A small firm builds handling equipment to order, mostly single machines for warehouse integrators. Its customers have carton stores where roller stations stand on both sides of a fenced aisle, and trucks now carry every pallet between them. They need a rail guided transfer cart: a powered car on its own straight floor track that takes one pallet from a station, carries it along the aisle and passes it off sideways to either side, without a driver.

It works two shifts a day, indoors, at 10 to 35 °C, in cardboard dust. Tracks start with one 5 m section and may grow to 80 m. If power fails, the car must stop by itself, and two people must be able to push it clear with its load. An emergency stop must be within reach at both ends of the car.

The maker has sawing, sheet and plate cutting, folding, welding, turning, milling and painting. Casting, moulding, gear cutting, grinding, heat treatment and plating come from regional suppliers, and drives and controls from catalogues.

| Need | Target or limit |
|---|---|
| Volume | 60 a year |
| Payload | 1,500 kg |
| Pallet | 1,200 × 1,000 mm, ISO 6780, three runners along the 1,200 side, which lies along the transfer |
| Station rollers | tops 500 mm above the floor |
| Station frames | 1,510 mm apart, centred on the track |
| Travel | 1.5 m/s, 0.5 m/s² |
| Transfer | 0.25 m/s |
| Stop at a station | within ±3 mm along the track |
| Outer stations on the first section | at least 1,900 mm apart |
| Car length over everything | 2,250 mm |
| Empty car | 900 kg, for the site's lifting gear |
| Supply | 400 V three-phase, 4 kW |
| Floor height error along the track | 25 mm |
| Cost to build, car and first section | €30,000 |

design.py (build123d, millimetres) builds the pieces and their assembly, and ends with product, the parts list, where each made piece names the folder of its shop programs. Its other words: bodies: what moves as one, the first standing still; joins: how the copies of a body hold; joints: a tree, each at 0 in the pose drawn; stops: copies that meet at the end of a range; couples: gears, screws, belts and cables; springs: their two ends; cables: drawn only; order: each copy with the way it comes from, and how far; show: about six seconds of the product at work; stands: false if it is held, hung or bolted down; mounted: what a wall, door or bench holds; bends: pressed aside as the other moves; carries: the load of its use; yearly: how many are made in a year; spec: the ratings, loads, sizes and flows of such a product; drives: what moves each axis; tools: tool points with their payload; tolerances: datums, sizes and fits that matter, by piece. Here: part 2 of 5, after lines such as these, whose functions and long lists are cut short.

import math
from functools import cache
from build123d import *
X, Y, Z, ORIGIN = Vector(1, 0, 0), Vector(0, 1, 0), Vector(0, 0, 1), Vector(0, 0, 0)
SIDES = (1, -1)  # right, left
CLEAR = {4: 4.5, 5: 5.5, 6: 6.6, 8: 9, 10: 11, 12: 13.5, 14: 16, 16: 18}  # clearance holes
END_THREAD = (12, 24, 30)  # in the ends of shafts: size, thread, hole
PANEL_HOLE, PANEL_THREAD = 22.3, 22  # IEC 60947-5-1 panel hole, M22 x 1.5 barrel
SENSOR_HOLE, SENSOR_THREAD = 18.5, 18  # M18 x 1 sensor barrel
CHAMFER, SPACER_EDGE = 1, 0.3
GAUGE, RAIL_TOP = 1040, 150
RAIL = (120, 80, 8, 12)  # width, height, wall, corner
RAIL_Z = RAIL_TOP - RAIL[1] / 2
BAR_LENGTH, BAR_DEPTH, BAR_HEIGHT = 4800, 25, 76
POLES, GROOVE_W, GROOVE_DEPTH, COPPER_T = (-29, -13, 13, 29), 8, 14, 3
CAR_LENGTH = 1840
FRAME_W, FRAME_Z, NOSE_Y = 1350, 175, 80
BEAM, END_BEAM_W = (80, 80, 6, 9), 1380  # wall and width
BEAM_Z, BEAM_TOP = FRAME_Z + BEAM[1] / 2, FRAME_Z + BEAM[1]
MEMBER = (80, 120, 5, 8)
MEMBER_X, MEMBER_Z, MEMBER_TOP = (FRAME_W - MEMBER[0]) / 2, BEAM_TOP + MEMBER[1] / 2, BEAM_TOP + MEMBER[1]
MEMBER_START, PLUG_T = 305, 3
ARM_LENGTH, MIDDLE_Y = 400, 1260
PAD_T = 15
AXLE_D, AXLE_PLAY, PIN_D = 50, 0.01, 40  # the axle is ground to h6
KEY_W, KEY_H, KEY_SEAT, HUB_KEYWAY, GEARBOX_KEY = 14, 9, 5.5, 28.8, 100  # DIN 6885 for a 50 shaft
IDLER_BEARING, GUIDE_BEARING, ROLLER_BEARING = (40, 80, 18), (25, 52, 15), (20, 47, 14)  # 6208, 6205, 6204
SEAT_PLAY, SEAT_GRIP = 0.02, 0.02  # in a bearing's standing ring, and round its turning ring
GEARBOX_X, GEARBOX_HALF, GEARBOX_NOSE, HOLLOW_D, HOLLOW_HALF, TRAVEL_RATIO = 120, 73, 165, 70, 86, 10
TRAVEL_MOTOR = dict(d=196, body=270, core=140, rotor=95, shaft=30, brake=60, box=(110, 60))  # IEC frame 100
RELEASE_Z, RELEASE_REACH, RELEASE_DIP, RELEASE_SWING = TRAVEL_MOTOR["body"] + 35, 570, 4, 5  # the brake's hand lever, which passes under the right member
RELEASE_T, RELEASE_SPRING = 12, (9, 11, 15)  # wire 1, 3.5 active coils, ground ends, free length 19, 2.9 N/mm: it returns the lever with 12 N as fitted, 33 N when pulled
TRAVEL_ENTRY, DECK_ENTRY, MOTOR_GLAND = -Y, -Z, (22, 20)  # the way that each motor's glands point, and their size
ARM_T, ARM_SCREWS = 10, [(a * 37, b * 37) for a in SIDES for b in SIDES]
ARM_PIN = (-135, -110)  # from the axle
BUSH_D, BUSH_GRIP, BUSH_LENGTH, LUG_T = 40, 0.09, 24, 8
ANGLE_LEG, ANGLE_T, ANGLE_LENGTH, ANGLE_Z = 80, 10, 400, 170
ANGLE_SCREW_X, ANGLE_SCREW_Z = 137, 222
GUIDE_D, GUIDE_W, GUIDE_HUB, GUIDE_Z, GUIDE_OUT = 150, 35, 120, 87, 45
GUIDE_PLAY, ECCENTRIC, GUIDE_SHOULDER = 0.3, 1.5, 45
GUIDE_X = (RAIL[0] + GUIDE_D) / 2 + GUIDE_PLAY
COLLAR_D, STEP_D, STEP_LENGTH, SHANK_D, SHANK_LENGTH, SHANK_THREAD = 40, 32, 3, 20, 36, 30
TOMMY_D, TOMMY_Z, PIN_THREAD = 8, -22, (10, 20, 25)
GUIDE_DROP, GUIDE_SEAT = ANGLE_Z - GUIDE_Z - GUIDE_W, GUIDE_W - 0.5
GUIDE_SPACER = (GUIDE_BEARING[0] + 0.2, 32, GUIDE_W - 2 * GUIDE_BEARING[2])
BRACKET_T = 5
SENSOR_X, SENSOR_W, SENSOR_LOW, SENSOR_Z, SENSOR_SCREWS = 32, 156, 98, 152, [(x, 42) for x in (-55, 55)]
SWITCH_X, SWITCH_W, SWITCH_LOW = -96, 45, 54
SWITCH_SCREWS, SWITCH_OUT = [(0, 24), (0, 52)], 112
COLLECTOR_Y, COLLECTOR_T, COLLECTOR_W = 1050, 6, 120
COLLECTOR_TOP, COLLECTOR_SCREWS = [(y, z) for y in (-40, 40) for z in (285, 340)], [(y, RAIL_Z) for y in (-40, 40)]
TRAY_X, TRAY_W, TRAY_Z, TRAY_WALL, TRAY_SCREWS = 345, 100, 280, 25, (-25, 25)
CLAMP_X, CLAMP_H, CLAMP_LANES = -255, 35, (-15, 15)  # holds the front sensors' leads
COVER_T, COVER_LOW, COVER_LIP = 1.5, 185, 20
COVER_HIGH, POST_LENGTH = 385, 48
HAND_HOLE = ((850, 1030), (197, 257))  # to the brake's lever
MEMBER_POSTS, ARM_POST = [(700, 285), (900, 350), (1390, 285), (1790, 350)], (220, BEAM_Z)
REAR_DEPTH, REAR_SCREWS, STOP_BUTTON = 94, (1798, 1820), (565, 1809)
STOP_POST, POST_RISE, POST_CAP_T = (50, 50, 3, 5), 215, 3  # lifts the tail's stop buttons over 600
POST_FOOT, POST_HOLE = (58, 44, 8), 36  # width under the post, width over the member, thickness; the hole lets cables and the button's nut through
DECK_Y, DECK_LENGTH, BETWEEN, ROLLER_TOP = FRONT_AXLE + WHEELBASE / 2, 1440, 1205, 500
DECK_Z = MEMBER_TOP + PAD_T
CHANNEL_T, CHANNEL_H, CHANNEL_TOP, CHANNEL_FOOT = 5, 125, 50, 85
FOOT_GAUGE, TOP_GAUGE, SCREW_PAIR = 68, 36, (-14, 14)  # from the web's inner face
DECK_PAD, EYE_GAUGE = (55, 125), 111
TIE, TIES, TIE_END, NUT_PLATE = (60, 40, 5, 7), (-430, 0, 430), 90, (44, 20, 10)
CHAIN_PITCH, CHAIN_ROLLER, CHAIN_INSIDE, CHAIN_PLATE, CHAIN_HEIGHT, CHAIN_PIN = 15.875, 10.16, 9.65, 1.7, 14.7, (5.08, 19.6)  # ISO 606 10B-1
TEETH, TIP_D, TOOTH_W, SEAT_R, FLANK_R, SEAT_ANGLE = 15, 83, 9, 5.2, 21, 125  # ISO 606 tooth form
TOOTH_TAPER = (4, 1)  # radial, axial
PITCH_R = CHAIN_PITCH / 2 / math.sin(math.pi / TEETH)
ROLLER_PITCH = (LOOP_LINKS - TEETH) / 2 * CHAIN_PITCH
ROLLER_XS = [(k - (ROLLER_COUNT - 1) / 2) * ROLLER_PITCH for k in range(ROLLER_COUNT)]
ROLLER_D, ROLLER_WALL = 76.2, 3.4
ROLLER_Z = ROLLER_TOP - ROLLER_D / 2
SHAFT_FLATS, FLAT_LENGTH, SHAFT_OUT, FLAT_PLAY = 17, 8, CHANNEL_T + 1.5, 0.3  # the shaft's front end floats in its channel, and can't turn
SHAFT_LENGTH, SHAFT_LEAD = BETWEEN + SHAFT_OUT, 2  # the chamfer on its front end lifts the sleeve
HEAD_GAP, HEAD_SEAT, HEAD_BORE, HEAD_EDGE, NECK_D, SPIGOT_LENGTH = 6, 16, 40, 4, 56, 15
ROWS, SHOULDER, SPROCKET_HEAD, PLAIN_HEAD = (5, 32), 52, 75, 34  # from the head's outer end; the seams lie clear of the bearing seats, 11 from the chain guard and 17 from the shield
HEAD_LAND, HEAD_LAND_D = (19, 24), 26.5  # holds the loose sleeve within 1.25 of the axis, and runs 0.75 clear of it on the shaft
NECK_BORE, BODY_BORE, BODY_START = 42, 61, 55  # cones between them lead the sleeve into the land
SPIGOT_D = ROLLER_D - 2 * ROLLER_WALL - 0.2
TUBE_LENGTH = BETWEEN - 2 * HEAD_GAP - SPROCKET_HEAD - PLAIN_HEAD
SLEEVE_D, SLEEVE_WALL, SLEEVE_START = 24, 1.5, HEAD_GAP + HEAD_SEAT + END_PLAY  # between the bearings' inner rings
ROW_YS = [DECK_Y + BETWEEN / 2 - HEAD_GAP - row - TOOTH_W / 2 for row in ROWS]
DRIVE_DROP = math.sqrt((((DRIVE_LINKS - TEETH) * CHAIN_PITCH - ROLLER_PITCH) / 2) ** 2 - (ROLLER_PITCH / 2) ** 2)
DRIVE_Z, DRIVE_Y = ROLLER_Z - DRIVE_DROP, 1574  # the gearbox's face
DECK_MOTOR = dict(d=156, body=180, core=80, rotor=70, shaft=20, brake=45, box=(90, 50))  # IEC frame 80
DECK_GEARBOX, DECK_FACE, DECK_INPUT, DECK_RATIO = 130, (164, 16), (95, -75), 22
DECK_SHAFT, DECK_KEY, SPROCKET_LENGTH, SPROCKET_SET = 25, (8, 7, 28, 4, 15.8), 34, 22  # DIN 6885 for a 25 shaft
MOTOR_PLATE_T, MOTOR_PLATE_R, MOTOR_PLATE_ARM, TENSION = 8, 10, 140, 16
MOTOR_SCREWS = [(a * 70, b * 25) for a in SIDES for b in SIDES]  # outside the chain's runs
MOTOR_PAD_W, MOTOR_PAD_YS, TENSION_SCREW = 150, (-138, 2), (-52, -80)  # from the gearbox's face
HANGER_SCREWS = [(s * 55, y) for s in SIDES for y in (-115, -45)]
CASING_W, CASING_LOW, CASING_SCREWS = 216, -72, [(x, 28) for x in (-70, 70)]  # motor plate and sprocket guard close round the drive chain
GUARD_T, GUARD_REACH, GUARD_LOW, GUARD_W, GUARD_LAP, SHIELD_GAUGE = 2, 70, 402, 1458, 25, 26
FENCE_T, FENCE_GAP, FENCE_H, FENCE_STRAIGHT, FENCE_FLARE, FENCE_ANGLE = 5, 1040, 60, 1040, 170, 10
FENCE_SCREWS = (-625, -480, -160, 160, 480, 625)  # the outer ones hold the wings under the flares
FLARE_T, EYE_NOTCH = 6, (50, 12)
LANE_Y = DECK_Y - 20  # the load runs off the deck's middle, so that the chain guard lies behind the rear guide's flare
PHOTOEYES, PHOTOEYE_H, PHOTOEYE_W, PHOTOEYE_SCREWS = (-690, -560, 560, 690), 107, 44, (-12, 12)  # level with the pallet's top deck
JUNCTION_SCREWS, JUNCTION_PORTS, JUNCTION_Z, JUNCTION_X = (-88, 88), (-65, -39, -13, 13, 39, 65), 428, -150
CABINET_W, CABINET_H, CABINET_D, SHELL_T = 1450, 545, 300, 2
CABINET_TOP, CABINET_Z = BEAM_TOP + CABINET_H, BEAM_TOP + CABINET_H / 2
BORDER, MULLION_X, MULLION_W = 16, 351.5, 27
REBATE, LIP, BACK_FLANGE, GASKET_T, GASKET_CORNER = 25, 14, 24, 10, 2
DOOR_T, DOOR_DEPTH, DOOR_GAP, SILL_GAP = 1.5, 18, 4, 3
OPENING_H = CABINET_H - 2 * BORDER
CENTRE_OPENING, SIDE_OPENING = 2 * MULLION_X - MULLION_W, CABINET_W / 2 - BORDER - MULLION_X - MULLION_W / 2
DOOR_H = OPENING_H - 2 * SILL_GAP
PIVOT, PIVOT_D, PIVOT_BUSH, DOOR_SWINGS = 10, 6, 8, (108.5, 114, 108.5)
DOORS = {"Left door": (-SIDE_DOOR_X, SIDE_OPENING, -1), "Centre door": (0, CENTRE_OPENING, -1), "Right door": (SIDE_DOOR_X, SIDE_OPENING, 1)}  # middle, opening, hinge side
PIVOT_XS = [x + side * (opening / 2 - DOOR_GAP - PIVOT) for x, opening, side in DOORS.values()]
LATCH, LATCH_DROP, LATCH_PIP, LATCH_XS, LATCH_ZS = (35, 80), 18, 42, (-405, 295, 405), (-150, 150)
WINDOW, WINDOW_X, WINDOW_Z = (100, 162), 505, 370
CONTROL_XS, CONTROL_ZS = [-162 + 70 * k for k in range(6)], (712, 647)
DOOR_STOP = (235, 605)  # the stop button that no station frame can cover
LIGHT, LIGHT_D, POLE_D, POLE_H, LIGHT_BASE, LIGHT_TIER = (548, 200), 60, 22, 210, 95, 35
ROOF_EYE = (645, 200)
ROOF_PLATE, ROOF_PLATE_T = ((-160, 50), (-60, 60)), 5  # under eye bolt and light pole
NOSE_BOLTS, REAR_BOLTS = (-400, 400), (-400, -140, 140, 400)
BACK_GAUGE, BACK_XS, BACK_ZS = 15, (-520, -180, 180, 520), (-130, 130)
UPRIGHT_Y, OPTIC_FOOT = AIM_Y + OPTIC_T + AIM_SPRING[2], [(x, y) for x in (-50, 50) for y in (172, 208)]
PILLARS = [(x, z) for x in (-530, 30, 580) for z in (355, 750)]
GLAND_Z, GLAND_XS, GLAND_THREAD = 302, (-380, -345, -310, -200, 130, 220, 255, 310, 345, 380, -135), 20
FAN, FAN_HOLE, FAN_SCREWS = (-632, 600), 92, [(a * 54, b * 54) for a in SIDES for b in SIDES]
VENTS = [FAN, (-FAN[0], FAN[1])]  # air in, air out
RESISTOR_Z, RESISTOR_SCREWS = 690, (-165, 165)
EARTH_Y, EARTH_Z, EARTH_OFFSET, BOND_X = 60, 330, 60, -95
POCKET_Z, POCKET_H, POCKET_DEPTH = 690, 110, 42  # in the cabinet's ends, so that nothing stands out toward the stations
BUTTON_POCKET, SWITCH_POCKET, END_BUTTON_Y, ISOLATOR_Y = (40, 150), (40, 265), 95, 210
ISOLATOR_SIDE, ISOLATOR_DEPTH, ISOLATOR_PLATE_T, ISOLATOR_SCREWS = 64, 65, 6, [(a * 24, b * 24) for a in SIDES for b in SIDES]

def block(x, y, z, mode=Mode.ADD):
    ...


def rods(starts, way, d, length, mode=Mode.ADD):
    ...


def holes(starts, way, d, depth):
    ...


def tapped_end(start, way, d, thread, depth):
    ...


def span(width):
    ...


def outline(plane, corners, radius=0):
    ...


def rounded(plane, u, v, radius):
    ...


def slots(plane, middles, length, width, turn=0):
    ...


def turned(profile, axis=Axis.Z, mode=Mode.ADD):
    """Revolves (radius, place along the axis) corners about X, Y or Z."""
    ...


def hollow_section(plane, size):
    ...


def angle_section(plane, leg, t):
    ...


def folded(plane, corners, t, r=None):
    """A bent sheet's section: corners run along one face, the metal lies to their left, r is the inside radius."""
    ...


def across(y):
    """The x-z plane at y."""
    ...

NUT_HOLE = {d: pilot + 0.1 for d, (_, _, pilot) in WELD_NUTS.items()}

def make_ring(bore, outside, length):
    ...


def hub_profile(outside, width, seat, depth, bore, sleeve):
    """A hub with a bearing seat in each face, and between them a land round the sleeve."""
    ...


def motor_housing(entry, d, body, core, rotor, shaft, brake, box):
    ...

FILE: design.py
def motor_stator(d, body, core, rotor, shaft, brake, box):
    a, b, low, high = rotor / 2 + 0.4, d / 2 - 19, (body - core) / 2, (body + core) / 2
    with BuildPart() as stator:
        turned([(a, low), (a + 3, low), (a + 5, low - 26), (b - 9, low - 26), (b - 7, low), (b, low), (b, high), (b - 7, high), (b - 9, high + 26), (a + 5, high + 26), (a + 3, high), (a, high)])
    return stator.part


def motor_rotor(pinion, stub, d, body, core, rotor, shaft, brake, box):
    r, low, high, fan = shaft / 2, (body - core) / 2, (body + core) / 2, body + brake + 6
    with BuildPart() as spindle:
        turned([*pinion, (r, pinion[-1][1]), (r, 14.1), (r + 4, 14.1), (r + 4, low), (rotor / 2, low), (rotor / 2, high), (r + 4, high), (r + 4, body - 14.1), (r, body - 14.1),
                (r, fan), (d / 2 - 20, fan), (d / 2 - 20, fan + 3), (6, fan + 3), (6, fan + stub), (0, fan + stub)])
        with BuildSketch(Plane.XY.offset(fan + 3)):
            with PolarLocations(d / 4, 7):
                Rectangle(d / 2 - 44, 2.5)
        extrude(amount=18)
    return spindle.part


def motor_brake(d, body, core, rotor, shaft, brake, box):
    a, b = shaft / 2 + 1, d / 2 - 22
    with BuildPart() as magnet:
        turned([(a, body), (b, body), (b, body + 6), (b - 10, body + 6), (b - 10, body + 16), (b, body + 16), (b, body + brake), (a, body + brake)])
    return magnet.part


def motor_cowl(d, body, core, rotor, shaft, brake, box):
    a, b, top = d / 2 - 12, d / 2, body + brake + 36
    with BuildPart() as cowl:
        turned([(a, body - 16), (b, body - 16), (b, top - 10), (b - 10, top), (7, top), (7, top - 2), (b - 11, top - 2), (b - 2, top - 11), (b - 2, body - 12), (a, body - 12)])
        with BuildSketch(Plane.XY.offset(top)):
            with PolarLocations(d / 4 + 9, 18):
                SlotOverall(d / 2 - 48, 7)
        extrude(amount=-2, mode=Mode.SUBTRACT)
    return cowl.part


def make_travel_gearbox():
    with BuildPart() as case:
        extrude(rounded(Plane.YZ, (-105, 150), span(212), 45), GEARBOX_HALF - 8, both=True)
        rods([X * -GEARBOX_HALF], X, 132, 2 * GEARBOX_HALF)
        turned([(0, 140), (62, 140), (62, 153), (TRAVEL_MOTOR["d"] / 2, 153), (TRAVEL_MOTOR["d"] / 2, GEARBOX_NOSE), (0, GEARBOX_NOSE)], Axis.Y)
        rods([(0, 40, 106)], Z, 18, 8)  # oil plug
        extrude(rounded(Plane.YZ, (-96, 141), span(194), 36), 54, both=True, mode=Mode.SUBTRACT)
        holes([X * -GEARBOX_HALF], X, HOLLOW_D + 0.1, 2 * GEARBOX_HALF)
        holes([ORIGIN], Y, TRAVEL_MOTOR["shaft"] + 0.1, GEARBOX_NOSE)
        holes([(-GEARBOX_HALF, y, z) for y, z in ARM_SCREWS], X, 10, 17)
    return case.part


def make_travel_output():
    r = HOLLOW_D / 2
    with BuildPart() as shaft:
        turned([(AXLE_D / 2, -HOLLOW_HALF), (r, -HOLLOW_HALF), (r, -53.9), (40, -53.9), (40, 10), (55, 10), (85, 14), (85, 30), (40, 30), (40, 53.9), (r, 53.9), (r, HOLLOW_HALF), (AXLE_D / 2, HOLLOW_HALF)], Axis.X)
        block((-HOLLOW_HALF, HOLLOW_HALF), span(KEY_W), (0, HUB_KEYWAY), Mode.SUBTRACT)
    return shaft.part


def make_travel_motor():
    return motor_housing(TRAVEL_ENTRY, **TRAVEL_MOTOR)


def make_travel_stator():
    return motor_stator(**TRAVEL_MOTOR)


def make_travel_rotor():
    return motor_rotor([(0, 55 - GEARBOX_NOSE), (9, 55 - GEARBOX_NOSE), (13, 85 - GEARBOX_NOSE), (13, 90 - GEARBOX_NOSE)], 50, **TRAVEL_MOTOR)


RELEASE = Pos(0, 0, RELEASE_Z) * Rot(0, 0, RELEASE_DIP)  # the lever lies along its x and swings about its y
MAGNET_R = TRAVEL_MOTOR["d"] / 2 - 22
SPRING_SEATS = [Vector(MAGNET_R + 7, 0, RELEASE_T / 2 + z) for z in (0, RELEASE_SPRING[2])]  # on the stirrup, and on the magnet's lug


def make_travel_brake():
    with BuildPart() as magnet:
        add(motor_brake(**TRAVEL_MOTOR))
        with Locations(RELEASE):
            for s in SIDES:
                holes([Y * (s * MAGNET_R)], Y * -s, 10.1, 14)
            for z in ((-RELEASE_T, -RELEASE_T / 2), (SPRING_SEATS[1].Z, SPRING_SEATS[1].Z + 4)):  # the lever's rest, and the spring's lug
                block((MAGNET_R - 4, MAGNET_R + 14), span(16), z)
            rods([SPRING_SEATS[1]], -Z, RELEASE_SPRING[0] - 0.5, 2.5)
    return magnet.part


def make_travel_cowl():
    with BuildPart() as cowl:
        add(motor_cowl(**TRAVEL_MOTOR))
        with Locations(RELEASE):
            block((MAGNET_R, TRAVEL_MOTOR["d"]), span(16), (-10, 20), Mode.SUBTRACT)
    return cowl.part


def make_brake_release():
    """A stirrup on two pins in the brake's magnet, with a long handle; the brake is off only while a hand pulls it."""
    inside, outside = MAGNET_R + 2, MAGNET_R + 12
    with BuildPart() as lever:
        with Locations(Z * (-RELEASE_T / 2)):
            add(make_ring(2 * inside, 2 * outside, RELEASE_T))
        block((-outside, -10), span(2 * outside), span(RELEASE_T), Mode.SUBTRACT)
        rods([SPRING_SEATS[0]], Z, RELEASE_SPRING[0] - 0.5, 2.5)
        for s in SIDES:
            rods([Y * (s * (inside + 2))], Y * -s, 10, 17.9)
        rods([X * (inside + 2)], X, 11, RELEASE_REACH - inside - 2)
        with Locations(X * RELEASE_REACH):
            Sphere(16)
    return lever.part


def make_travel_encoder():
    with BuildPart() as encoder:
        turned([(6.1, 0), (29, 0), (29, 40), (26, 43), (0, 43), (0, 22), (6.1, 22)])
        rods([Z * 30], X, 15, 50)  # M12 plug
    return encoder.part


def make_torque_arm():
    reach = math.hypot(*ARM_PIN)
    lean, way = math.acos((72 - 33) / reach), math.atan2(ARM_PIN[1], ARM_PIN[0])
    normals = [(math.cos(way + s * lean), math.sin(way + s * lean)) for s in SIDES]
    with BuildPart() as arm:
        rods([ORIGIN], X, 144, ARM_T)
        rods([(0, *ARM_PIN)], X, 66, ARM_T)
        extrude(outline(Plane.YZ, [(72 * u, 72 * v) for u, v in normals] + [(ARM_PIN[0] + 33 * u, ARM_PIN[1] + 33 * v) for u, v in normals[::-1]]), ARM_T, dir=X)
        holes([ORIGIN], X, HOLLOW_D + 6, ARM_T)
        holes([(0, *ARM_PIN)], X, BUSH_D - BUSH_GRIP, ARM_T)
        holes([(0, y, z) for y, z in ARM_SCREWS], X, CLEAR[10], ARM_T)
    return arm.part


def make_rubber_bush():
    with BuildPart() as bush:
        turned([(6.1, 0), (10, 0), (10, 2), (BUSH_D / 2, 3), (BUSH_D / 2, BUSH_LENGTH - 3), (10, BUSH_LENGTH - 2), (10, BUSH_LENGTH), (6.1, BUSH_LENGTH)])
    return bush.part


def make_deck_gearbox():
    half = DECK_GEARBOX / 2
    with BuildPart() as case:
        extrude(rounded(Plane.XZ, (-half, half), (-half, half), 10), DECK_GEARBOX)
        rods([(0, DECK_INPUT[1], 0)], X, 106, DECK_INPUT[0])
        extrude(rounded(Plane.XZ, span(DECK_FACE[0]), (-half, half), 10), DECK_FACE[1])
        rods([ORIGIN], Y, 50, 4)
        holes([Y * -20], -Y, DECK_GEARBOX - 14, DECK_GEARBOX - 34)
        holes([Y * 4], -Y, 30.1, DECK_GEARBOX + 1)
        holes([(0, DECK_INPUT[1], 0)], X, DECK_MOTOR["shaft"] + 0.1, DECK_INPUT[0])
        holes([(x, 0, z) for x, z in MOTOR_SCREWS], -Y, 8, DECK_FACE[1])
    return case.part


DECK_KEY_Z = ROW_YS[1] - DRIVE_Y - TOOTH_W / 2 + SPROCKET_LENGTH / 2


def make_deck_output():
    shoulder = ROW_YS[1] - DRIVE_Y - TOOTH_W / 2
    with BuildPart() as shaft:
        turned([(0, -126), (15, -126), (15, -115.9), (19, -115.9), (19, -68), (32, -68), (54, -66), (54, -52), (19, -52), (19, -20.1), (15, -20.1), (15, shoulder),
                (DECK_SHAFT / 2, shoulder), (DECK_SHAFT / 2, shoulder + SPROCKET_LENGTH), (0, shoulder + SPROCKET_LENGTH)])
        extrude(slots(Plane.YZ.offset(DECK_SHAFT / 2 - DECK_KEY[3]), [(0, DECK_KEY_Z)], DECK_KEY[2], DECK_KEY[0], 90), DECK_KEY[1], mode=Mode.SUBTRACT)
    return shaft.part


def make_deck_motor():
    return motor_housing(DECK_ENTRY, **DECK_MOTOR)


def make_deck_stator():
    return motor_stator(**DECK_MOTOR)


def make_deck_rotor():
    return motor_rotor([(0, 32 - DECK_INPUT[0]), (6, 32 - DECK_INPUT[0]), (8, 54 - DECK_INPUT[0]), (8, 57 - DECK_INPUT[0])], 12, **DECK_MOTOR)


def make_deck_brake():
    return motor_brake(**DECK_MOTOR)


def make_deck_cowl():
    return motor_cowl(**DECK_MOTOR)


# Guidance, and what hangs under the end beams

@cache
def make_guide_angle():
    """Its heel lies against the beam; the flat leg points to +y."""
    with BuildPart() as angle:
        extrude(angle_section(Plane.YZ, ANGLE_LEG, ANGLE_T), ANGLE_LENGTH / 2, both=True)
        holes([(s * ANGLE_SCREW_X, 0, ANGLE_SCREW_Z - ANGLE_Z) for s in SIDES], Y, CLEAR[12], ANGLE_T)
        holes([(s * GUIDE_X, GUIDE_OUT, 0) for s in SIDES], Z, SHANK_D + 0.5, ANGLE_T)
    return angle.part


@cache
def make_guide_hub():
    with BuildPart() as hub:
        turned(hub_profile(GUIDE_HUB, GUIDE_W, *GUIDE_BEARING[1:], GUIDE_SHOULDER, GUIDE_SPACER))
    return hub.part


@cache
def make_guide_pin():
    """Turning it by a tommy bar moves its bearing seat toward the rail."""
    collar = GUIDE_DROP - STEP_LENGTH
    with BuildPart() as pin:
        turned([(0, -collar), (COLLAR_D / 2, -collar), (COLLAR_D / 2, 0), (SHANK_D / 2, 0), (SHANK_D / 2, SHANK_LENGTH - 2), (SHANK_D / 2 - 2, SHANK_LENGTH), (0, SHANK_LENGTH)])
        rods([(ECCENTRIC, 0, -collar)], -Z, STEP_D, STEP_LENGTH)
        rods([(ECCENTRIC, 0, -GUIDE_DROP)], -Z, GUIDE_BEARING[0] - SEAT_PLAY, GUIDE_SEAT)
        chamfer(pin.edges().sort_by(Axis.Z)[0], CHAMFER)
        tapped_end((ECCENTRIC, 0, -GUIDE_DROP - GUIDE_SEAT), Z, *PIN_THREAD)
        holes([(-COLLAR_D / 2, 0, TOMMY_Z)], X, TOMMY_D, COLLAR_D)
    return pin.part


@cache
def make_sensor_bracket():
    t = BRACKET_T
    with BuildPart() as bracket:
        extrude(folded(Plane.YZ, [(66, 0), (0, 0), (0, SENSOR_LOW + t - FRAME_Z), (-NOSE_Y, SENSOR_LOW + t - FRAME_Z)], t), SENSOR_W / 2, both=True)
        holes([(x, y, 0) for x, y in SENSOR_SCREWS], -Z, CLEAR[6], t)
        holes([Z * (SENSOR_Z - FRAME_Z)], Y, SENSOR_HOLE, t)
    return bracket.part


@cache
def make_switch_bracket():
    t = BRACKET_T
    with BuildPart() as bracket:
        extrude(folded(Plane.YZ, [(8, -t), (BEAM[0], -t), (BEAM[0], SWITCH_LOW - FRAME_Z), (SWITCH_OUT + 22, SWITCH_LOW - FRAME_Z)], t), SWITCH_W / 2, both=True)
        holes([(x, y, 0) for x, y in SWITCH_SCREWS], -Z, CLEAR[6], t)
        holes([(0, SWITCH_OUT, SWITCH_LOW - FRAME_Z)], Z, SENSOR_HOLE, t)
    return bracket.part


def make_collector_plate():
    with BuildPart() as plate:
        extrude(rounded(Plane.YZ, span(COLLECTOR_W), (RAIL_Z - 45, MEMBER_TOP - 15), 8), -COLLECTOR_T)
        holes([(0, y, z) for y, z in COLLECTOR_TOP], -X, CLEAR[5], COLLECTOR_T)
        extrude(slots(Plane.YZ, COLLECTOR_SCREWS, 21, CLEAR[8], 90), -COLLECTOR_T, mode=Mode.SUBTRACT)
    return plate.part


def make_collector():
    # Two sprung arms and shoes for each pole press on the conductors; they are one solid here, at their working stroke
    reach = FRAME_W / 2 - (GAUGE + RAIL[0]) / 2 - BAR_DEPTH + GROOVE_DEPTH - COPPER_T
    with BuildPart() as collector:
        block((0, 18), span(COLLECTOR_W - 10), span(BAR_HEIGHT))
        for z in POLES:
            for s in SIDES:
                extrude(outline(Plane.XY.offset(z), [(14, s * 6), (14, s * 22), (reach - 16, s * 92), (reach - 16, s * 76)]), 4, both=True)
                block((reach - 20, reach), (s * 52, s * 116), (z - 3, z + 3))
        rods([(9, 0, BAR_HEIGHT / 2)], Z, 17, 16)
        holes([(0, y, 0) for y, _ in COLLECTOR_SCREWS], X, 8, 14)
    return collector.part


FRONT_BAY, REAR_BAY = (CABINET_D, MIDDLE_Y - MEMBER[1] / 2), (MIDDLE_Y + MEMBER[1] / 2, CAR_LENGTH - BEAM[0])  # between the beams


@cache
def tray_across(bay):
    t, half, drop = COVER_T, (bay[1] - bay[0]) / 2, BEAM_Z - TRAY_Z
    ties = int((half - 65) // 100)
    with BuildPart() as tray:
        extrude(folded(Plane.YZ, [(half, drop - 14), (half, t), (-half, t), (-half, drop - 14)], t), TRAY_W / 2 - 3 * t, both=True)
        extrude(folded(Plane.XZ, [(-TRAY_W / 2, TRAY_WALL), (-TRAY_W / 2, 0), (TRAY_W / 2, 0), (TRAY_W / 2, TRAY_WALL)], t), half - 45, both=True)
        for s in SIDES:
            holes([(x, s * half, drop) for x in TRAY_SCREWS], Y * -s, CLEAR[5], t)
        extrude(slots(Plane.XY, [(x, 100 * k) for x in (-22, 0, 22) for k in range(-ties, ties + 1)], 25, 6, 90), t, mode=Mode.SUBTRACT)  # for cable ties
    return tray.part


def make_cable_tray():
    return tray_across(FRONT_BAY)


def make_rear_tray():
    return tray_across(REAR_BAY)


def make_cable_clamp():
    with BuildPart() as clamp:
        extrude(rounded(Plane.XY, span(48), span(24), 4), -CLAMP_H)
        holes([ORIGIN], -Z, CLEAR[6], CLAMP_H)
        holes([(x, -12, SENSOR_Z - FRAME_Z) for x in CLAMP_LANES], Y, 5.2, 24)
    return clamp.part


# Covers

@cache
def side_cover():
    """Its origin lies on its inner face, under the cabinet's face, on the floor."""
    t, nose = COVER_T, BEAM_TOP - 2
    with BuildPart() as cover:
        extrude(folded(across(MEMBER_START), [(t - COVER_LIP, COVER_LOW), (t, COVER_LOW), (t, COVER_HIGH), (3 - POST_LENGTH, COVER_HIGH)], t), CAR_LENGTH - MEMBER_START, dir=Y)
        extrude(folded(Plane.XY.offset(COVER_LOW + 3 * t), [(t - COVER_LIP, 0), (t, 0), (t, MEMBER_START)], t), nose - COVER_LOW - 3 * t, dir=Z)
        holes([(0, y, z) for y, z in MEMBER_POSTS + [ARM_POST]], X, CLEAR[6], t)  # wide for M5, to take up the chassis's scatter
    return cover.part


def make_right_cover():
    with BuildPart() as cover:
        add(side_cover())
        extrude(rounded(Plane.YZ, *HAND_HOLE, 20), COVER_T, dir=X, mode=Mode.SUBTRACT)
    return cover.part


def make_left_cover():
    with BuildPart() as cover:
        add(side_cover())
        mirror(about=Plane.YZ, mode=Mode.REPLACE)
    return cover.part


def make_rear_cover():
    """Its origin lies on the side members' top, at the car's end."""
    t, low, wide = COVER_T, BEAM_TOP + 2 - MEMBER_TOP, FRAME_W / 2 + POST_LENGTH - 2
    with BuildPart() as cover:
        extrude(folded(Plane.YZ, [(-16, low), (t, low), (t, t), (-REAR_DEPTH, t)], t), wide, both=True)
        for s in SIDES:
            block((s * (FRAME_W / 2 - MEMBER[0] - 5), s * wide), (-20, t), (low, low + 3 * t), Mode.SUBTRACT)
            block((s * (MEMBER_X - DECK_PAD[0] / 2 - 10), s * wide), (-REAR_DEPTH, -54), (0, t), Mode.SUBTRACT)
            block((s * (FRAME_W / 2), s * wide), (-REAR_DEPTH, t), (low, t), Mode.SUBTRACT)
            holes([(s * MEMBER_X, y - CAR_LENGTH, 0) for y in REAR_SCREWS], Z, CLEAR[6], t)
            holes([(s * STOP_BUTTON[0], STOP_BUTTON[1] - CAR_LENGTH, 0)], Z, POST_HOLE, t)
    return cover.part


@cache
def make_stop_post():
    with BuildPart() as post:
        extrude(hollow_section(Plane.XY, STOP_POST), POST_RISE)
    return post.part


@cache
def make_post_foot():
    """Its origin lies on its underside, under the stop button; +x points to the side member."""
    wide, narrow, t = POST_FOOT
    reach = MEMBER_X - STOP_BUTTON[0]
    with BuildPart() as foot:
        block(span(wide), span(wide), (0, t))
        block((0, reach + 25), span(narrow), (0, t))
        holes([ORIGIN], Z, POST_HOLE, t)
        holes([(reach, y - STOP_BUTTON[1], 0) for y in REAR_SCREWS], Z, CLEAR[6], t)  # wide for M5, as in the cover
    return foot.part


@cache
def make_post_cap():
    with BuildPart() as cap:
        extrude(rounded(Plane.XY, span(STOP_POST[0]), span(STOP_POST[1]), STOP_POST[3]), POST_CAP_T)
        holes([ORIGIN], Z, PANEL_HOLE, POST_CAP_T)
    return cap.part


@cache
def make_stop_button():
    with BuildPart() as button:
        turned([(0, -48), (10.5, -48), (10.5, -22), (PANEL_THREAD / 2, -22), (PANEL_THREAD / 2, 0), (15, 0), (15, 12), (9, 12), (9, 20), (20, 22), (20, 30), (14, 35), (0, 36)])
    return button.part


# Roller deck

def channel_section():
    """Its origin lies on its web's inner face, at its foot; the flanges point to -y."""
    t = CHANNEL_T
    extrude(folded(Plane.YZ, [(-CHANNEL_FOOT, 0), (0, 0), (0, CHANNEL_H), (-CHANNEL_TOP, CHANNEL_H)], t), DECK_LENGTH / 2, both=True)
    holes([(s * MEMBER_X + x, -FOOT_GAUGE, 0) for s in SIDES for x in SCREW_PAIR], Z, CLEAR[12], t)
    holes([(tie + x, -FOOT_GAUGE, 0) for tie in TIES for x in SCREW_PAIR], Z, CLEAR[8], t)
    holes([(x, -TOP_GAUGE, CHANNEL_H) for x in FENCE_SCREWS], -Z, CLEAR[8], t)


def make_deck_channel():
    t, seat = CHANNEL_T, ROLLER_BEARING[0] + FLAT_PLAY
    with BuildPart() as channel:
        channel_section()
        with BuildSketch(Plane.XZ):
            with Locations(*[(x, ROLLER_Z - DECK_Z) for x in ROLLER_XS]):
                Circle(seat / 2)
                Rectangle(SHAFT_FLATS + FLAT_PLAY, 2 * seat, mode=Mode.INTERSECT)
        extrude(amount=t, mode=Mode.SUBTRACT)
        holes([(x, 0, JUNCTION_Z - DECK_Z) for x in JUNCTION_SCREWS], -Y, 5, t)
        holes([(eye + x, -TOP_GAUGE, CHANNEL_H) for eye in PHOTOEYES for x in PHOTOEYE_SCREWS], -Z, 5, t)
    return channel.part


def make_chain_channel():
    with BuildPart() as channel:
        channel_section()
        holes([(x, 0, ROLLER_Z - DECK_Z) for x in ROLLER_XS], -Y, 12.5, CHANNEL_T)
        holes([(x, -y, 0) for x, y in CASING_SCREWS], Z, 5, CHANNEL_T)
    return channel.part


@cache
def make_deck_tie():
    with BuildPart() as tie:
        extrude(hollow_section(Plane.XZ, TIE), BETWEEN / 2 + TIE_END, both=True)
        holes([(x, s * (BETWEEN / 2 + FOOT_GAUGE), TIE[1] / 2) for s in SIDES for x in SCREW_PAIR], -Z, 8, TIE[2])
        holes([(x, BETWEEN / 2 - SHIELD_GAUGE, TIE[1] / 2) for x in SCREW_PAIR], -Z, 5, TIE[2])
    return tie.part


@cache
def make_nut_plate():
    with BuildPart() as plate:
        block(span(NUT_PLATE[0]), span(NUT_PLATE[1]), (-NUT_PLATE[2], 0))
        holes([X * x for x in SCREW_PAIR], -Z, 8, NUT_PLATE[2])
    return plate.part


def make_motor_pad():
    """Welded under the middle tie; its origin lies on its underside, over the gearbox's face."""
    with BuildPart() as pad:
        block(span(MOTOR_PAD_W), MOTOR_PAD_YS, (0, PAD_T))
        holes([(x, y, 0) for x, y in HANGER_SCREWS + [TENSION_SCREW]], Z, 10, PAD_T)
    return pad.part


def tooth_arcs():
    """(end, centre, anticlockwise) of the arcs round one gap and its tooth's tip, from the tip before; the gap lies on +x."""
    half, tip = math.radians(SEAT_ANGLE / 2), TIP_D / 2
    seat, way = Vector(PITCH_R, 0), Vector(-math.cos(half), math.sin(half))
    root, centre = seat + way * SEAT_R, seat + way * (SEAT_R + FLANK_R)
    top_angle = math.atan2(centre.Y, centre.X) - math.acos((tip**2 + centre.length**2 - FLANK_R**2) / (2 * tip * centre.length))
    top, below = Vector(math.cos(top_angle), math.sin(top_angle)) * tip, lambda p: Vector(p.X, -p.Y)
    return below(top), [(below(root), below(centre), True), (root, seat, False), (top, centre, True), (below(top).rotate(Axis.Z, 360 / TEETH), ORIGIN, True)]


def tooth_gaps(z):
    start, arcs = tooth_arcs()
    with BuildSketch(mode=Mode.PRIVATE) as gap:
        with BuildLine():
            here = start
            for end, centre, _ in arcs[:3]:
                ThreePointArc(here, centre + ((here + end) / 2 - centre).normalized() * (end - centre).length, end)
                here = end
            Polyline(here, here * 1.1, start * 1.1, start)
        make_face()
    with BuildSketch(Plane.XY.offset(z)) as gaps:
        with PolarLocations(0, TEETH):
            add(gap.sketch)
    return gaps.sketch


def tooth_row(z):
    """The turned blank of one row of teeth, from its near face to its far face."""
    r, (radial, axial) = TIP_D / 2, TOOTH_TAPER
    return [(r - radial, z), (r, z + axial), (r, z + TOOTH_W - axial), (r - radial, z + TOOTH_W)]


def head_hollow(length, necked):
    """From the spigot's end to the land."""
    body, neck, land = BODY_BORE / 2, NECK_BORE / 2, HEAD_LAND_D / 2
    cones = [(body, BODY_START + body - neck), (neck, BODY_START), (neck, HEAD_LAND[1] + neck - land)] if necked else [(body, HEAD_LAND[1] + body - land)]
    return [(body, length), *cones, (land, HEAD_LAND[1])]


def head_inside(length, necked):
    seat, land, floor = (ROLLER_BEARING[1] - SEAT_GRIP) / 2, HEAD_LAND_D / 2, HEAD_LAND[0]
    return [*head_hollow(length, necked), (land, floor + CHAMFER), (land + CHAMFER, floor), (HEAD_BORE / 2, floor), (HEAD_BORE / 2, HEAD_SEAT), (seat, HEAD_SEAT), (seat, CHAMFER), (seat + CHAMFER, 0)]


def head_spigot(z):
    return [(ROLLER_D / 2, z), (SPIGOT_D / 2, z), (SPIGOT_D / 2, z + SPIGOT_LENGTH - CHAMFER), (SPIGOT_D / 2 - CHAMFER, z + SPIGOT_LENGTH)]


@cache
def make_sprocket_head():
    neck = NECK_D / 2
    rows = [corner for z in ROWS for corner in [(neck, z), *tooth_row(z), (neck, z + TOOTH_W)]]
    with BuildPart() as head:
        turned([(neck, 0), *rows, (neck, SHOULDER), (ROLLER_D / 2, SHOULDER), *head_spigot(SPROCKET_HEAD), *head_inside(SPROCKET_HEAD + SPIGOT_LENGTH, necked=True)])
        extrude(tooth_gaps(0), ROWS[1] + TOOTH_W + 1, dir=Z, mode=Mode.SUBTRACT)
    return head.part


@cache
def make_plain_head():
    with BuildPart() as head:
        turned([(ROLLER_D / 2 - HEAD_EDGE, 0), (ROLLER_D / 2, HEAD_EDGE), *head_spigot(PLAIN_HEAD), *head_inside(PLAIN_HEAD + SPIGOT_LENGTH, necked=False)])
    return head.part


def make_roller_tube():
    return make_ring(ROLLER_D - 2 * ROLLER_WALL, ROLLER_D, TUBE_LENGTH)


def make_roller_sleeve():
    return make_ring(SLEEVE_D - 2 * SLEEVE_WALL, SLEEVE_D, BETWEEN - 2 * SLEEVE_START)


@cache
def make_roller_shaft():
    with BuildPart() as shaft:
        rods([ORIGIN], Z, ROLLER_BEARING[0], SHAFT_LENGTH)  # bright bar, h9
        chamfer(shaft.edges().sort_by(Axis.Z)[-1], SHAFT_LEAD)
        for s in SIDES:
            block((s * SHAFT_FLATS / 2, s * ROLLER_BEARING[0]), span(ROLLER_BEARING[0]), (SHAFT_LENGTH - FLAT_LENGTH, SHAFT_LENGTH), Mode.SUBTRACT)
        tapped_end(ORIGIN, Z, *END_THREAD)
        tapped_end(Z * SHAFT_LENGTH, -Z, *END_THREAD)
    return shaft.part


def make_drive_sprocket():
    bore, neck = DECK_SHAFT / 2, NECK_D / 2
    with BuildPart() as sprocket:
        turned([(bore + CHAMFER, 0), *tooth_row(0), (neck, TOOTH_W), (neck, SPROCKET_LENGTH - CHAMFER), (neck - CHAMFER, SPROCKET_LENGTH), (bore, SPROCKET_LENGTH), (bore, CHAMFER)])
        extrude(tooth_gaps(0), TOOTH_W, dir=Z, mode=Mode.SUBTRACT)
        block((0, DECK_KEY[4]), span(DECK_KEY[0]), (0, SPROCKET_LENGTH), Mode.SUBTRACT)
        holes([Z * SPROCKET_SET], X, 8, neck)
    return sprocket.part


def chain_pins(wheels):
    """Each pin's place, and its angle on the wheel where it lies on one; the wheels go clockwise, and the first pin tops the first."""
    pins, run, step = [], 0, 360 / TEETH
    for a, b, c in zip(wheels, wheels[1:] + wheels[:1], wheels[2:] + wheels[:2]):
        a, b, c = Vector(*a), Vector(*b), Vector(*c)
        way, out = (b - a).normalized(), Z.cross(b - a).normalized()
        first = math.degrees(math.atan2(out.Y, out.X))
        wrap = (first - math.degrees(math.atan2(c.X - b.X, b.Y - c.Y))) % 360
        straight = (b - a).length / CHAIN_PITCH
        while len(pins) < run + straight - 1e-6:
            pins.append((a + out * PITCH_R + way * ((len(pins) - run) * CHAIN_PITCH), None))
        run += straight
        while len(pins) < run + wrap / step - 1e-6:
            angle = first - (len(pins) - run) * step
            pins.append((b + X.rotate(Axis.Z, angle) * PITCH_R, angle))
        run += wrap / step
    return pins


LOOP_PINS = chain_pins([(-ROLLER_PITCH / 2, 0), (ROLLER_PITCH / 2, 0)])
DRIVE_PINS = chain_pins([(-ROLLER_PITCH / 2, 0), (ROLLER_PITCH / 2, 0), (0, -DRIVE_DROP)])
DRIVE_PHASE = min(DRIVE_PINS, key=lambda pin: pin[0].Y)[1]


def chain(pins):
    points, inside = [p for p, _ in pins], CHAIN_INSIDE / 2
    links = [Location((a + b) / 2, math.degrees(math.atan2(b.Y - a.Y, b.X - a.X))) for a, b in zip(points, points[1:] + points[:1])]
    with BuildPart() as loop:
        rods([p - Z * inside for p in points], Z, CHAIN_ROLLER, CHAIN_INSIDE)
        rods([p - Z * (CHAIN_PIN[1] / 2) for p in points], Z, *CHAIN_PIN)
        for layer in (0, 1):
            for s in SIDES:
                with BuildSketch(Plane.XY.offset(s * (inside + layer * CHAIN_PLATE))):
                    with Locations(*links[layer::2]):
                        SlotCenterToCenter(CHAIN_PITCH, CHAIN_HEIGHT - 2 * layer)
                extrude(amount=s * CHAIN_PLATE)
    return loop.part


@cache
def make_chain_loop():
    return chain(LOOP_PINS)


def make_drive_chain():
    return chain(DRIVE_PINS)


HANGER_Z = DECK_Z - TIE[1] - PAD_T - DRIVE_Z

CASING_HIGH, CASING_FRONT = HANGER_Z - MOTOR_PLATE_R - 2 * MOTOR_PLATE_T, DRIVE_Y + MOTOR_PLATE_T + 1.5 - DECK_Y - BETWEEN / 2


def make_motor_plate():
    """Its origin lies on the gearbox's face and axis."""
    t = MOTOR_PLATE_T
    with BuildPart() as plate:
        extrude(folded(Plane.YZ, [(t, CASING_LOW), (t, HANGER_Z), (t - MOTOR_PLATE_ARM, HANGER_Z)], t, MOTOR_PLATE_R), MOTOR_PAD_W / 2, both=True)
        block(span(CASING_W), (0, t), (CASING_LOW, CASING_HIGH))
        block((DECK_INPUT[0] - 5, CASING_W / 2), (0, t), span(70), Mode.SUBTRACT)  # room for the motor
        extrude(slots(Plane.XZ, MOTOR_SCREWS, CLEAR[8] + TENSION, CLEAR[8], 90), t, dir=Y, mode=Mode.SUBTRACT)
        extrude(slots(Plane.XZ, [(0, 0)], 51 + TENSION, 51, 90), t, dir=Y, mode=Mode.SUBTRACT)
        holes([(x, y, HANGER_Z) for x, y in HANGER_SCREWS + [TENSION_SCREW]], -Z, CLEAR[10], t)
    return plate.part


def make_sprocket_guard():
    """Its origin lies under the rear channel, in line with its web's inner face."""
    t, half, low, front = GUARD_T, CASING_W / 2, DRIVE_Z + CASING_LOW - DECK_Z, CASING_FRONT
    with BuildPart() as guard:
        extrude(folded(Plane.YZ, [(front, low), (t, low), (t, -t), (40, -t)], t), half - 3 * t, both=True)
        extrude(folded(Plane.XY.offset(low + 3 * t), [(half, front), (half, t), (-half, t), (-half, front)], t), -low - 6 * t, dir=Z)
        block(span(TIE[0] + 6), (0, 40), (-TIE[1] - 3, 0), Mode.SUBTRACT)
        holes([(x, y, 0) for x, y in CASING_SCREWS], -Z, CLEAR[5], t)
    return guard.part


def make_chain_shield():
    """Lies on the ties and closes the chains' case from below; its origin is the sprocket guard's."""
    t, front, axis, low = GUARD_T, CASING_FRONT, ROLLER_Z - DECK_Z, DRIVE_Z + CASING_HIGH - DECK_Z
    with BuildPart() as shield:
        extrude(folded(Plane.YZ, [(front, axis + GUARD_LAP), (front, 0), (-t, 0)], t), GUARD_W / 2 - 2 * t, both=True)
        block(span(CASING_W + 2 * t), (front, 0), (0, 3 * t), Mode.SUBTRACT)
        block(span(CASING_W - 4 * t), (front, front + t), (low, 3 * t))
        block(span(TIE[0] + 6), (front, front + t), (low, 1), Mode.SUBTRACT)
        extrude(slots(across(front), [(x, axis + 50) for x in ROLLER_XS], ROLLER_D + 104, ROLLER_D + 4, 90), t, dir=Y, mode=Mode.SUBTRACT)
        holes([(tie + x, -SHIELD_GAUGE, 0) for tie in TIES[::2] for x in SCREW_PAIR], Z, CLEAR[5], t)
    return shield.part


def make_chain_guard():
    """Its origin lies on top of the rear channel, over its web's inner face."""
    t, half, low, axis = GUARD_T, GUARD_W / 2, GUARD_LOW - DECK_Z - CHANNEL_H, ROLLER_Z - DECK_Z - CHANNEL_H
    with BuildPart() as guard:
        extrude(folded(Plane.YZ, [(CHANNEL_TOP, t), (-GUARD_REACH, t), (-GUARD_REACH, low)], t), half - 3 * t, both=True)
        extrude(folded(across(3 * t - GUARD_REACH), [(half, low), (half, t), (-half, t), (-half, low)], t), GUARD_REACH + CHANNEL_TOP - 3 * t, dir=Y)
        extrude(slots(across(-GUARD_REACH), [(x, axis - 50) for x in ROLLER_XS], ROLLER_D + 104, ROLLER_D + 4, 90), t, dir=Y, mode=Mode.SUBTRACT)
        for s in SIDES:
            block((s * ROLLER_XS[-1], s * (half - 3 * t)), (-GUARD_REACH, t - GUARD_REACH), (low, axis + GUARD_LAP), Mode.SUBTRACT)
        holes([(x, TOP_GAUGE, 0) for x in FENCE_SCREWS], Z, CLEAR[8], t)
    return guard.part


def fence_reach(side):
    return (BETWEEN - FENCE_GAP) / 2 + side * (LANE_Y - DECK_Y)


def flare_place(side, end):
    """The middle of a flare's back edge, on its guide's wing."""
    return Pos(end * FENCE_STRAIGHT / 2, fence_reach(side) - FLARE_T, FENCE_T) * Rot(0, 0, -end * FENCE_ANGLE) * Pos(end * FENCE_FLARE / 2, 0)


@cache
def make_entry_flare():
    """Butt welded to the upright's end and dressed flush on the pallet's side; a fillet behind it runs along the wing."""
    with BuildPart() as flare:
        block(span(FENCE_FLARE), (0, FLARE_T), (0, FENCE_H - FENCE_T))
    return flare.part


@cache
def pallet_guide(side):
    """Its origin lies on top of a channel, over its web's inner face; the pallet passes at +y."""
    t, reach, half = FENCE_T, fence_reach(side), FENCE_STRAIGHT / 2
    with BuildPart() as guide:
        extrude(folded(Plane.YZ, [(-CHANNEL_TOP, 0), (reach, 0), (reach, FENCE_H)], t), half, both=True)
        for s in SIDES:  # a wing of the base carries each flare, beyond the bend's relief
            root, tip = ((flare_place(side, s) * Pos(s * x, t)).position for x in (t - FENCE_FLARE / 2, FENCE_FLARE / 2))
            wing = [(s * half, -CHANNEL_TOP), (tip.X, -CHANNEL_TOP), (tip.X, tip.Y), (root.X, root.Y), (root.X, reach - 2.5 * t), (s * half, reach - 2.5 * t)]
            extrude(outline(Plane.XY, wing[::s]), t, dir=Z)
        if side > 0:
            for eye in PHOTOEYES:
                extrude(rounded(Plane.XY, [eye + x for x in span(EYE_NOTCH[0])], (-2 * CHANNEL_TOP, EYE_NOTCH[1]), t), t, mode=Mode.SUBTRACT)
        extrude(slots(Plane.XY, [(x, 4 - TOP_GAUGE) for x in FENCE_SCREWS], 19, CLEAR[8], 90), t, mode=Mode.SUBTRACT)
    return guide.part


def make_pallet_guide():
    return pallet_guide(1)


def make_rear_pallet_guide():
    return pallet_guide(-1)


@cache
def make_photoeye_bracket():
    t = BRACKET_T
    with BuildPart() as bracket:
        extrude(folded(Plane.YZ, [(-CHANNEL_TOP, 0), (0, 0), (0, PHOTOEYE_H + 20)], t), PHOTOEYE_W / 2, both=True)
        extrude(slots(Plane.XY, [(x, 2 - TOP_GAUGE) for x in PHOTOEYE_SCREWS], 12, CLEAR[5], 90), t, mode=Mode.SUBTRACT)
        holes([Z * PHOTOEYE_H], -Y, SENSOR_HOLE, t)
    return bracket.part


# Cabinet; each panel's origin but the back's lies in the plane of the doors

SHELL_DEPTH = CABINET_D - SHELL_T
CABINET_BOLTS = [(x, NOSE_Y + BEAM[0] / 2) for x in NOSE_BOLTS] + [(x, CABINET_D - BEAM[0] / 2) for x in REAR_BOLTS]
BACK_SCREWS = [(x, s * (CABINET_H / 2 - BACK_GAUGE)) for s in SIDES for x in BACK_XS] + [(s * (CABINET_W / 2 - BACK_GAUGE), z) for s in SIDES for z in BACK_ZS]
VENT_SCREWS = [(vent[0] + x, vent[1] + z) for vent in VENTS for x, z in FAN_SCREWS]
BACK_NUTS = VENT_SCREWS + [(x, RESISTOR_Z) for x in RESISTOR_SCREWS]
OPTIC_NUTS = [(s * WINDOW_X + x, y) for s in SIDES for x, y in OPTIC_FOOT]
SHELL_SECTION = [(0, BORDER), (0, 0), (SHELL_DEPTH, 0), (SHELL_DEPTH, BACK_FLANGE)]  # depth, inward
REBATE_SECTION = [(REBATE, BORDER + LIP), (REBATE, BORDER), (SHELL_T, BORDER)]


def shell_panel(inward):
    """Floor or roof, with flanges for the front and the back."""
    corners = [(y, inward * z) for y, z in SHELL_SECTION][::inward]
    extrude(folded(Plane.YZ, corners, SHELL_T), CABINET_W / 2 - SHELL_T, both=True)
    holes([(x, SHELL_DEPTH, inward * BACK_GAUGE) for x in BACK_XS], -Y, NUT_HOLE[5], SHELL_T)


def make_cabinet_floor():
    with BuildPart() as floor:
        shell_panel(1)
        holes([(x, y, 0) for x, y in CABINET_BOLTS], Z, NUT_HOLE[10], SHELL_T)
        holes([(x, y, 0) for x, y in OPTIC_NUTS], Z, NUT_HOLE[5], SHELL_T)
    return floor.part


def make_cabinet_roof():
    with BuildPart() as roof:
        shell_panel(-1)
        holes([(*LIGHT, 0)], -Z, PANEL_HOLE, SHELL_T)
        holes([(s * ROOF_EYE[0], ROOF_EYE[1], 0) for s in SIDES], -Z, CLEAR[10], SHELL_T)
    return roof.part


@cache
def make_roof_plate():
    """Its origin lies on its upper face, under the eye bolt."""
    with BuildPart() as plate:
        extrude(rounded(Plane.XY, *ROOF_PLATE, 10), -ROOF_PLATE_T)
        holes([ORIGIN], -Z, CLEAR[10], ROOF_PLATE_T)
        holes([X * (LIGHT[0] - ROOF_EYE[0])], -Z, PANEL_HOLE, ROOF_PLATE_T)
    return plate.part


def door_rebate(hand):
    """Runs along the floor or, turned over, along the roof."""
    with BuildPart() as rebate:
        extrude(folded(Plane.YZ, REBATE_SECTION, SHELL_T), CABINET_W / 2 - SHELL_T, both=True)
        holes([(hand * x, PIVOT, BORDER) for x in PIVOT_XS], -Z, PIVOT_BUSH, SHELL_T)
    return rebate.part


def make_sill():
    return door_rebate(1)


def make_lintel():
    return door_rebate(-1)


def clear_lips(x):
    """Shortens an upright's lip, so that it butts against those of the sills."""
    for s in SIDES:
        block(x, (REBATE - 2 * SHELL_T, REBATE + SHELL_T), (s * (OPENING_H / 2 - LIP), s * OPENING_H / 2), Mode.SUBTRACT)


@cache
def make_jamb():
    with BuildPart() as jamb:
        extrude(folded(Plane.XY, [(-x, y) for y, x in REBATE_SECTION], SHELL_T), OPENING_H / 2, both=True)
        clear_lips((-BORDER - LIP, 0))
    return jamb.part


def cabinet_end(pocket, up):
    """The left one is fitted upside down."""
    t, half, z = SHELL_T, CABINET_H / 2, up * (POCKET_Z - CABINET_Z)
    with BuildPart() as end:
        extrude(folded(Plane.XY, [(-x, y) for y, x in SHELL_SECTION], t), OPENING_H / 2, both=True)
        for s in SIDES:
            block((-BACK_FLANGE, 0), (SHELL_DEPTH - 3 * t, SHELL_DEPTH), (s * (half - BACK_FLANGE), s * half), Mode.SUBTRACT)
            block((-t, 0), (0, SHELL_DEPTH), (s * (half - BORDER + t), s * half))
            block((-t, 0), (3 * t, SHELL_DEPTH - 3 * t), (s * (half - BORDER), s * half))
            block((-t, 0), (3 * t, SHELL_DEPTH), (s * (half - BACK_FLANGE + t), s * half))
        holes([(-BACK_GAUGE, SHELL_DEPTH, z) for z in BACK_ZS], -Y, NUT_HOLE[5], t)
        extrude(rounded(Plane.YZ, pocket, (z - POCKET_H / 2, z + POCKET_H / 2), 3), t, dir=-X, mode=Mode.SUBTRACT)
    return end.part


def make_cabinet_end():
    return cabinet_end(BUTTON_POCKET, 1)


def make_switch_end():
    return cabinet_end(SWITCH_POCKET, -1)


def pocket_pan(pocket):
    """Its origin lies on its floor, under the stop button; its rim is welded inside the cabinet's end."""
    t, (a, b), h, rim = SHELL_T, [y - END_BUTTON_Y for y in pocket], POCKET_H / 2, POCKET_DEPTH - SHELL_T
    extrude(folded(Plane.XZ, [(b, rim), (b, 0), (a, 0), (a, rim)], t), h - 1.5 * t, both=True)
    extrude(folded(Plane.YZ.offset(a + 1.5 * t), [(h, rim), (h, 0), (-h, 0), (-h, rim)], t), b - a - 3 * t, dir=X)
    holes([ORIGIN], -Z, PANEL_HOLE, t)


def make_button_pocket():
    with BuildPart() as pocket:
        pocket_pan(BUTTON_POCKET)
    return pocket.part


def make_switch_pocket():
    middle = ISOLATOR_Y - END_BUTTON_Y
    with BuildPart() as pocket:
        pocket_pan(SWITCH_POCKET)
        holes([X * middle], -Z, 12, SHELL_T)
        holes([(middle + x, y, 0) for x, y in ISOLATOR_SCREWS], -Z, CLEAR[5], SHELL_T)
    return pocket.part


def make_isolator():
    with BuildPart() as switch:
        extrude(rounded(Plane.XY, span(ISOLATOR_SIDE), span(ISOLATOR_SIDE), 4), -ISOLATOR_DEPTH)
        holes([ORIGIN], -Z, 10, 20)
        holes([(x, y, 0) for x, y in ISOLATOR_SCREWS], -Z, 5, 12)
    return switch.part


def make_isolator_plate():
    with BuildPart() as plate:
        extrude(rounded(Plane.XY, span(ISOLATOR_SIDE), span(ISOLATOR_SIDE), 4), ISOLATOR_PLATE_T)
        holes([ORIGIN], Z, 8.1, ISOLATOR_PLATE_T)
        holes([(x, y, 0) for x, y in ISOLATOR_SCREWS], Z, CLEAR[5], ISOLATOR_PLATE_T)
    return plate.part


def make_isolator_handle():
    top = ISOLATOR_PLATE_T + 0.1
    with BuildPart() as handle:
        turned([(0, -18), (4, -18), (4, top), (22, top), (22, top + 5), (0, top + 5)])
        extrude(rounded(Plane.XY.offset(top), span(12), span(44), 5), 26)
        holes([(-6, 10, top + 16)], X, 8, 12)  # for a padlock
    return handle.part


@cache
def make_mullion():
    half = MULLION_W / 2
    with BuildPart() as mullion:
        extrude(folded(Plane.XY, [(-half - LIP, REBATE), (-half, REBATE), (-half, 0), (half, 0), (half, REBATE), (half + LIP, REBATE)], SHELL_T), OPENING_H / 2, both=True)
        clear_lips((-half - LIP, half + LIP))
    return mullion.part


def make_cabinet_back():
    t = SHELL_T
    with BuildPart() as back:
        extrude(rounded(Plane.XZ, span(CABINET_W), span(CABINET_H), 3), t, dir=Y)
        holes([(x, 0, z) for x, z in BACK_SCREWS] + [(x, 0, z - CABINET_Z) for x, z in BACK_NUTS], Y, CLEAR[5], t)
        holes([(x, 0, z - CABINET_Z) for x, z in PILLARS], Y, CLEAR[8], t)
        holes([(x, 0, GLAND_Z - CABINET_Z) for x in GLAND_XS], Y, GLAND_THREAD + 0.5, t)
        holes([(BOND_X, 0, GLAND_Z - CABINET_Z)], Y, CLEAR[6], t)
        for x, z in VENTS:
            extrude(rounded(Plane.XZ.shift_origin((x, 0, z - CABINET_Z)), span(FAN_HOLE), span(FAN_HOLE), 2), t, dir=Y, mode=Mode.SUBTRACT)
    return back.part


def door_pan(name):
    middle, opening, side = DOORS[name]
    t, w, h, k = DOOR_T, opening / 2 - DOOR_GAP, DOOR_H / 2, list(DOORS).index(name)
    extrude(folded(Plane.XY, [(-w, DOOR_DEPTH), (-w, 0), (w, 0), (w, DOOR_DEPTH)], t), h - 2.5 * t, both=True)
    extrude(folded(Plane.YZ, [(DOOR_DEPTH, h), (0, h), (0, -h), (DOOR_DEPTH, -h)], t), w - 2.5 * t, both=True)
    for s in SIDES:
        holes([(side * (w - PIVOT), PIVOT, s * h)], Z * -s, PIVOT_D + 0.2, t)
    holes([(LATCH_XS[k] - middle, 0, z - LATCH_DROP) for z in LATCH_ZS], Y, PANEL_HOLE, t)
    holes([(LATCH_XS[k] - middle, 0, z - LATCH_DROP + LATCH_PIP) for z in LATCH_ZS], Y, 6.3, t)


def side_door(name):
    middle, _, side = DOORS[name]
    with BuildPart() as door:
        door_pan(name)
        extrude(rounded(Plane.XZ.shift_origin((side * WINDOW_X - middle, 0, WINDOW_Z - CABINET_Z)), span(WINDOW[0]), span(WINDOW[1]), 2), DOOR_T, dir=Y, mode=Mode.SUBTRACT)
    return door.part


def make_left_door():
    return side_door("Left door")


def make_right_door():
    return side_door("Right door")


def make_centre_door():
    with BuildPart() as door:
        door_pan("Centre door")
        holes([(x, 0, z - CABINET_Z) for z in CONTROL_ZS for x in CONTROL_XS], Y, PANEL_HOLE, DOOR_T)
        holes([(DOOR_STOP[0], 0, DOOR_STOP[1] - CABINET_Z)], Y, PANEL_HOLE, DOOR_T)
    return door.part


def gasket_sizes(opening):
    return [(opening - 2 * inset, OPENING_H - 2 * inset) for inset in (SHELL_T, LIP)]


@cache
def gasket(outer, inner, t=GASKET_T):
    with BuildPart() as seal:
        for (width, height), mode in ((outer, Mode.ADD), (inner, Mode.SUBTRACT)):
            extrude(rounded(Plane.XZ, span(width), span(height), GASKET_CORNER), t, mode=mode)
    return seal.part


def make_side_gasket():
    return gasket(*gasket_sizes(SIDE_OPENING))


def make_centre_gasket():
    return gasket(*gasket_sizes(CENTRE_OPENING))
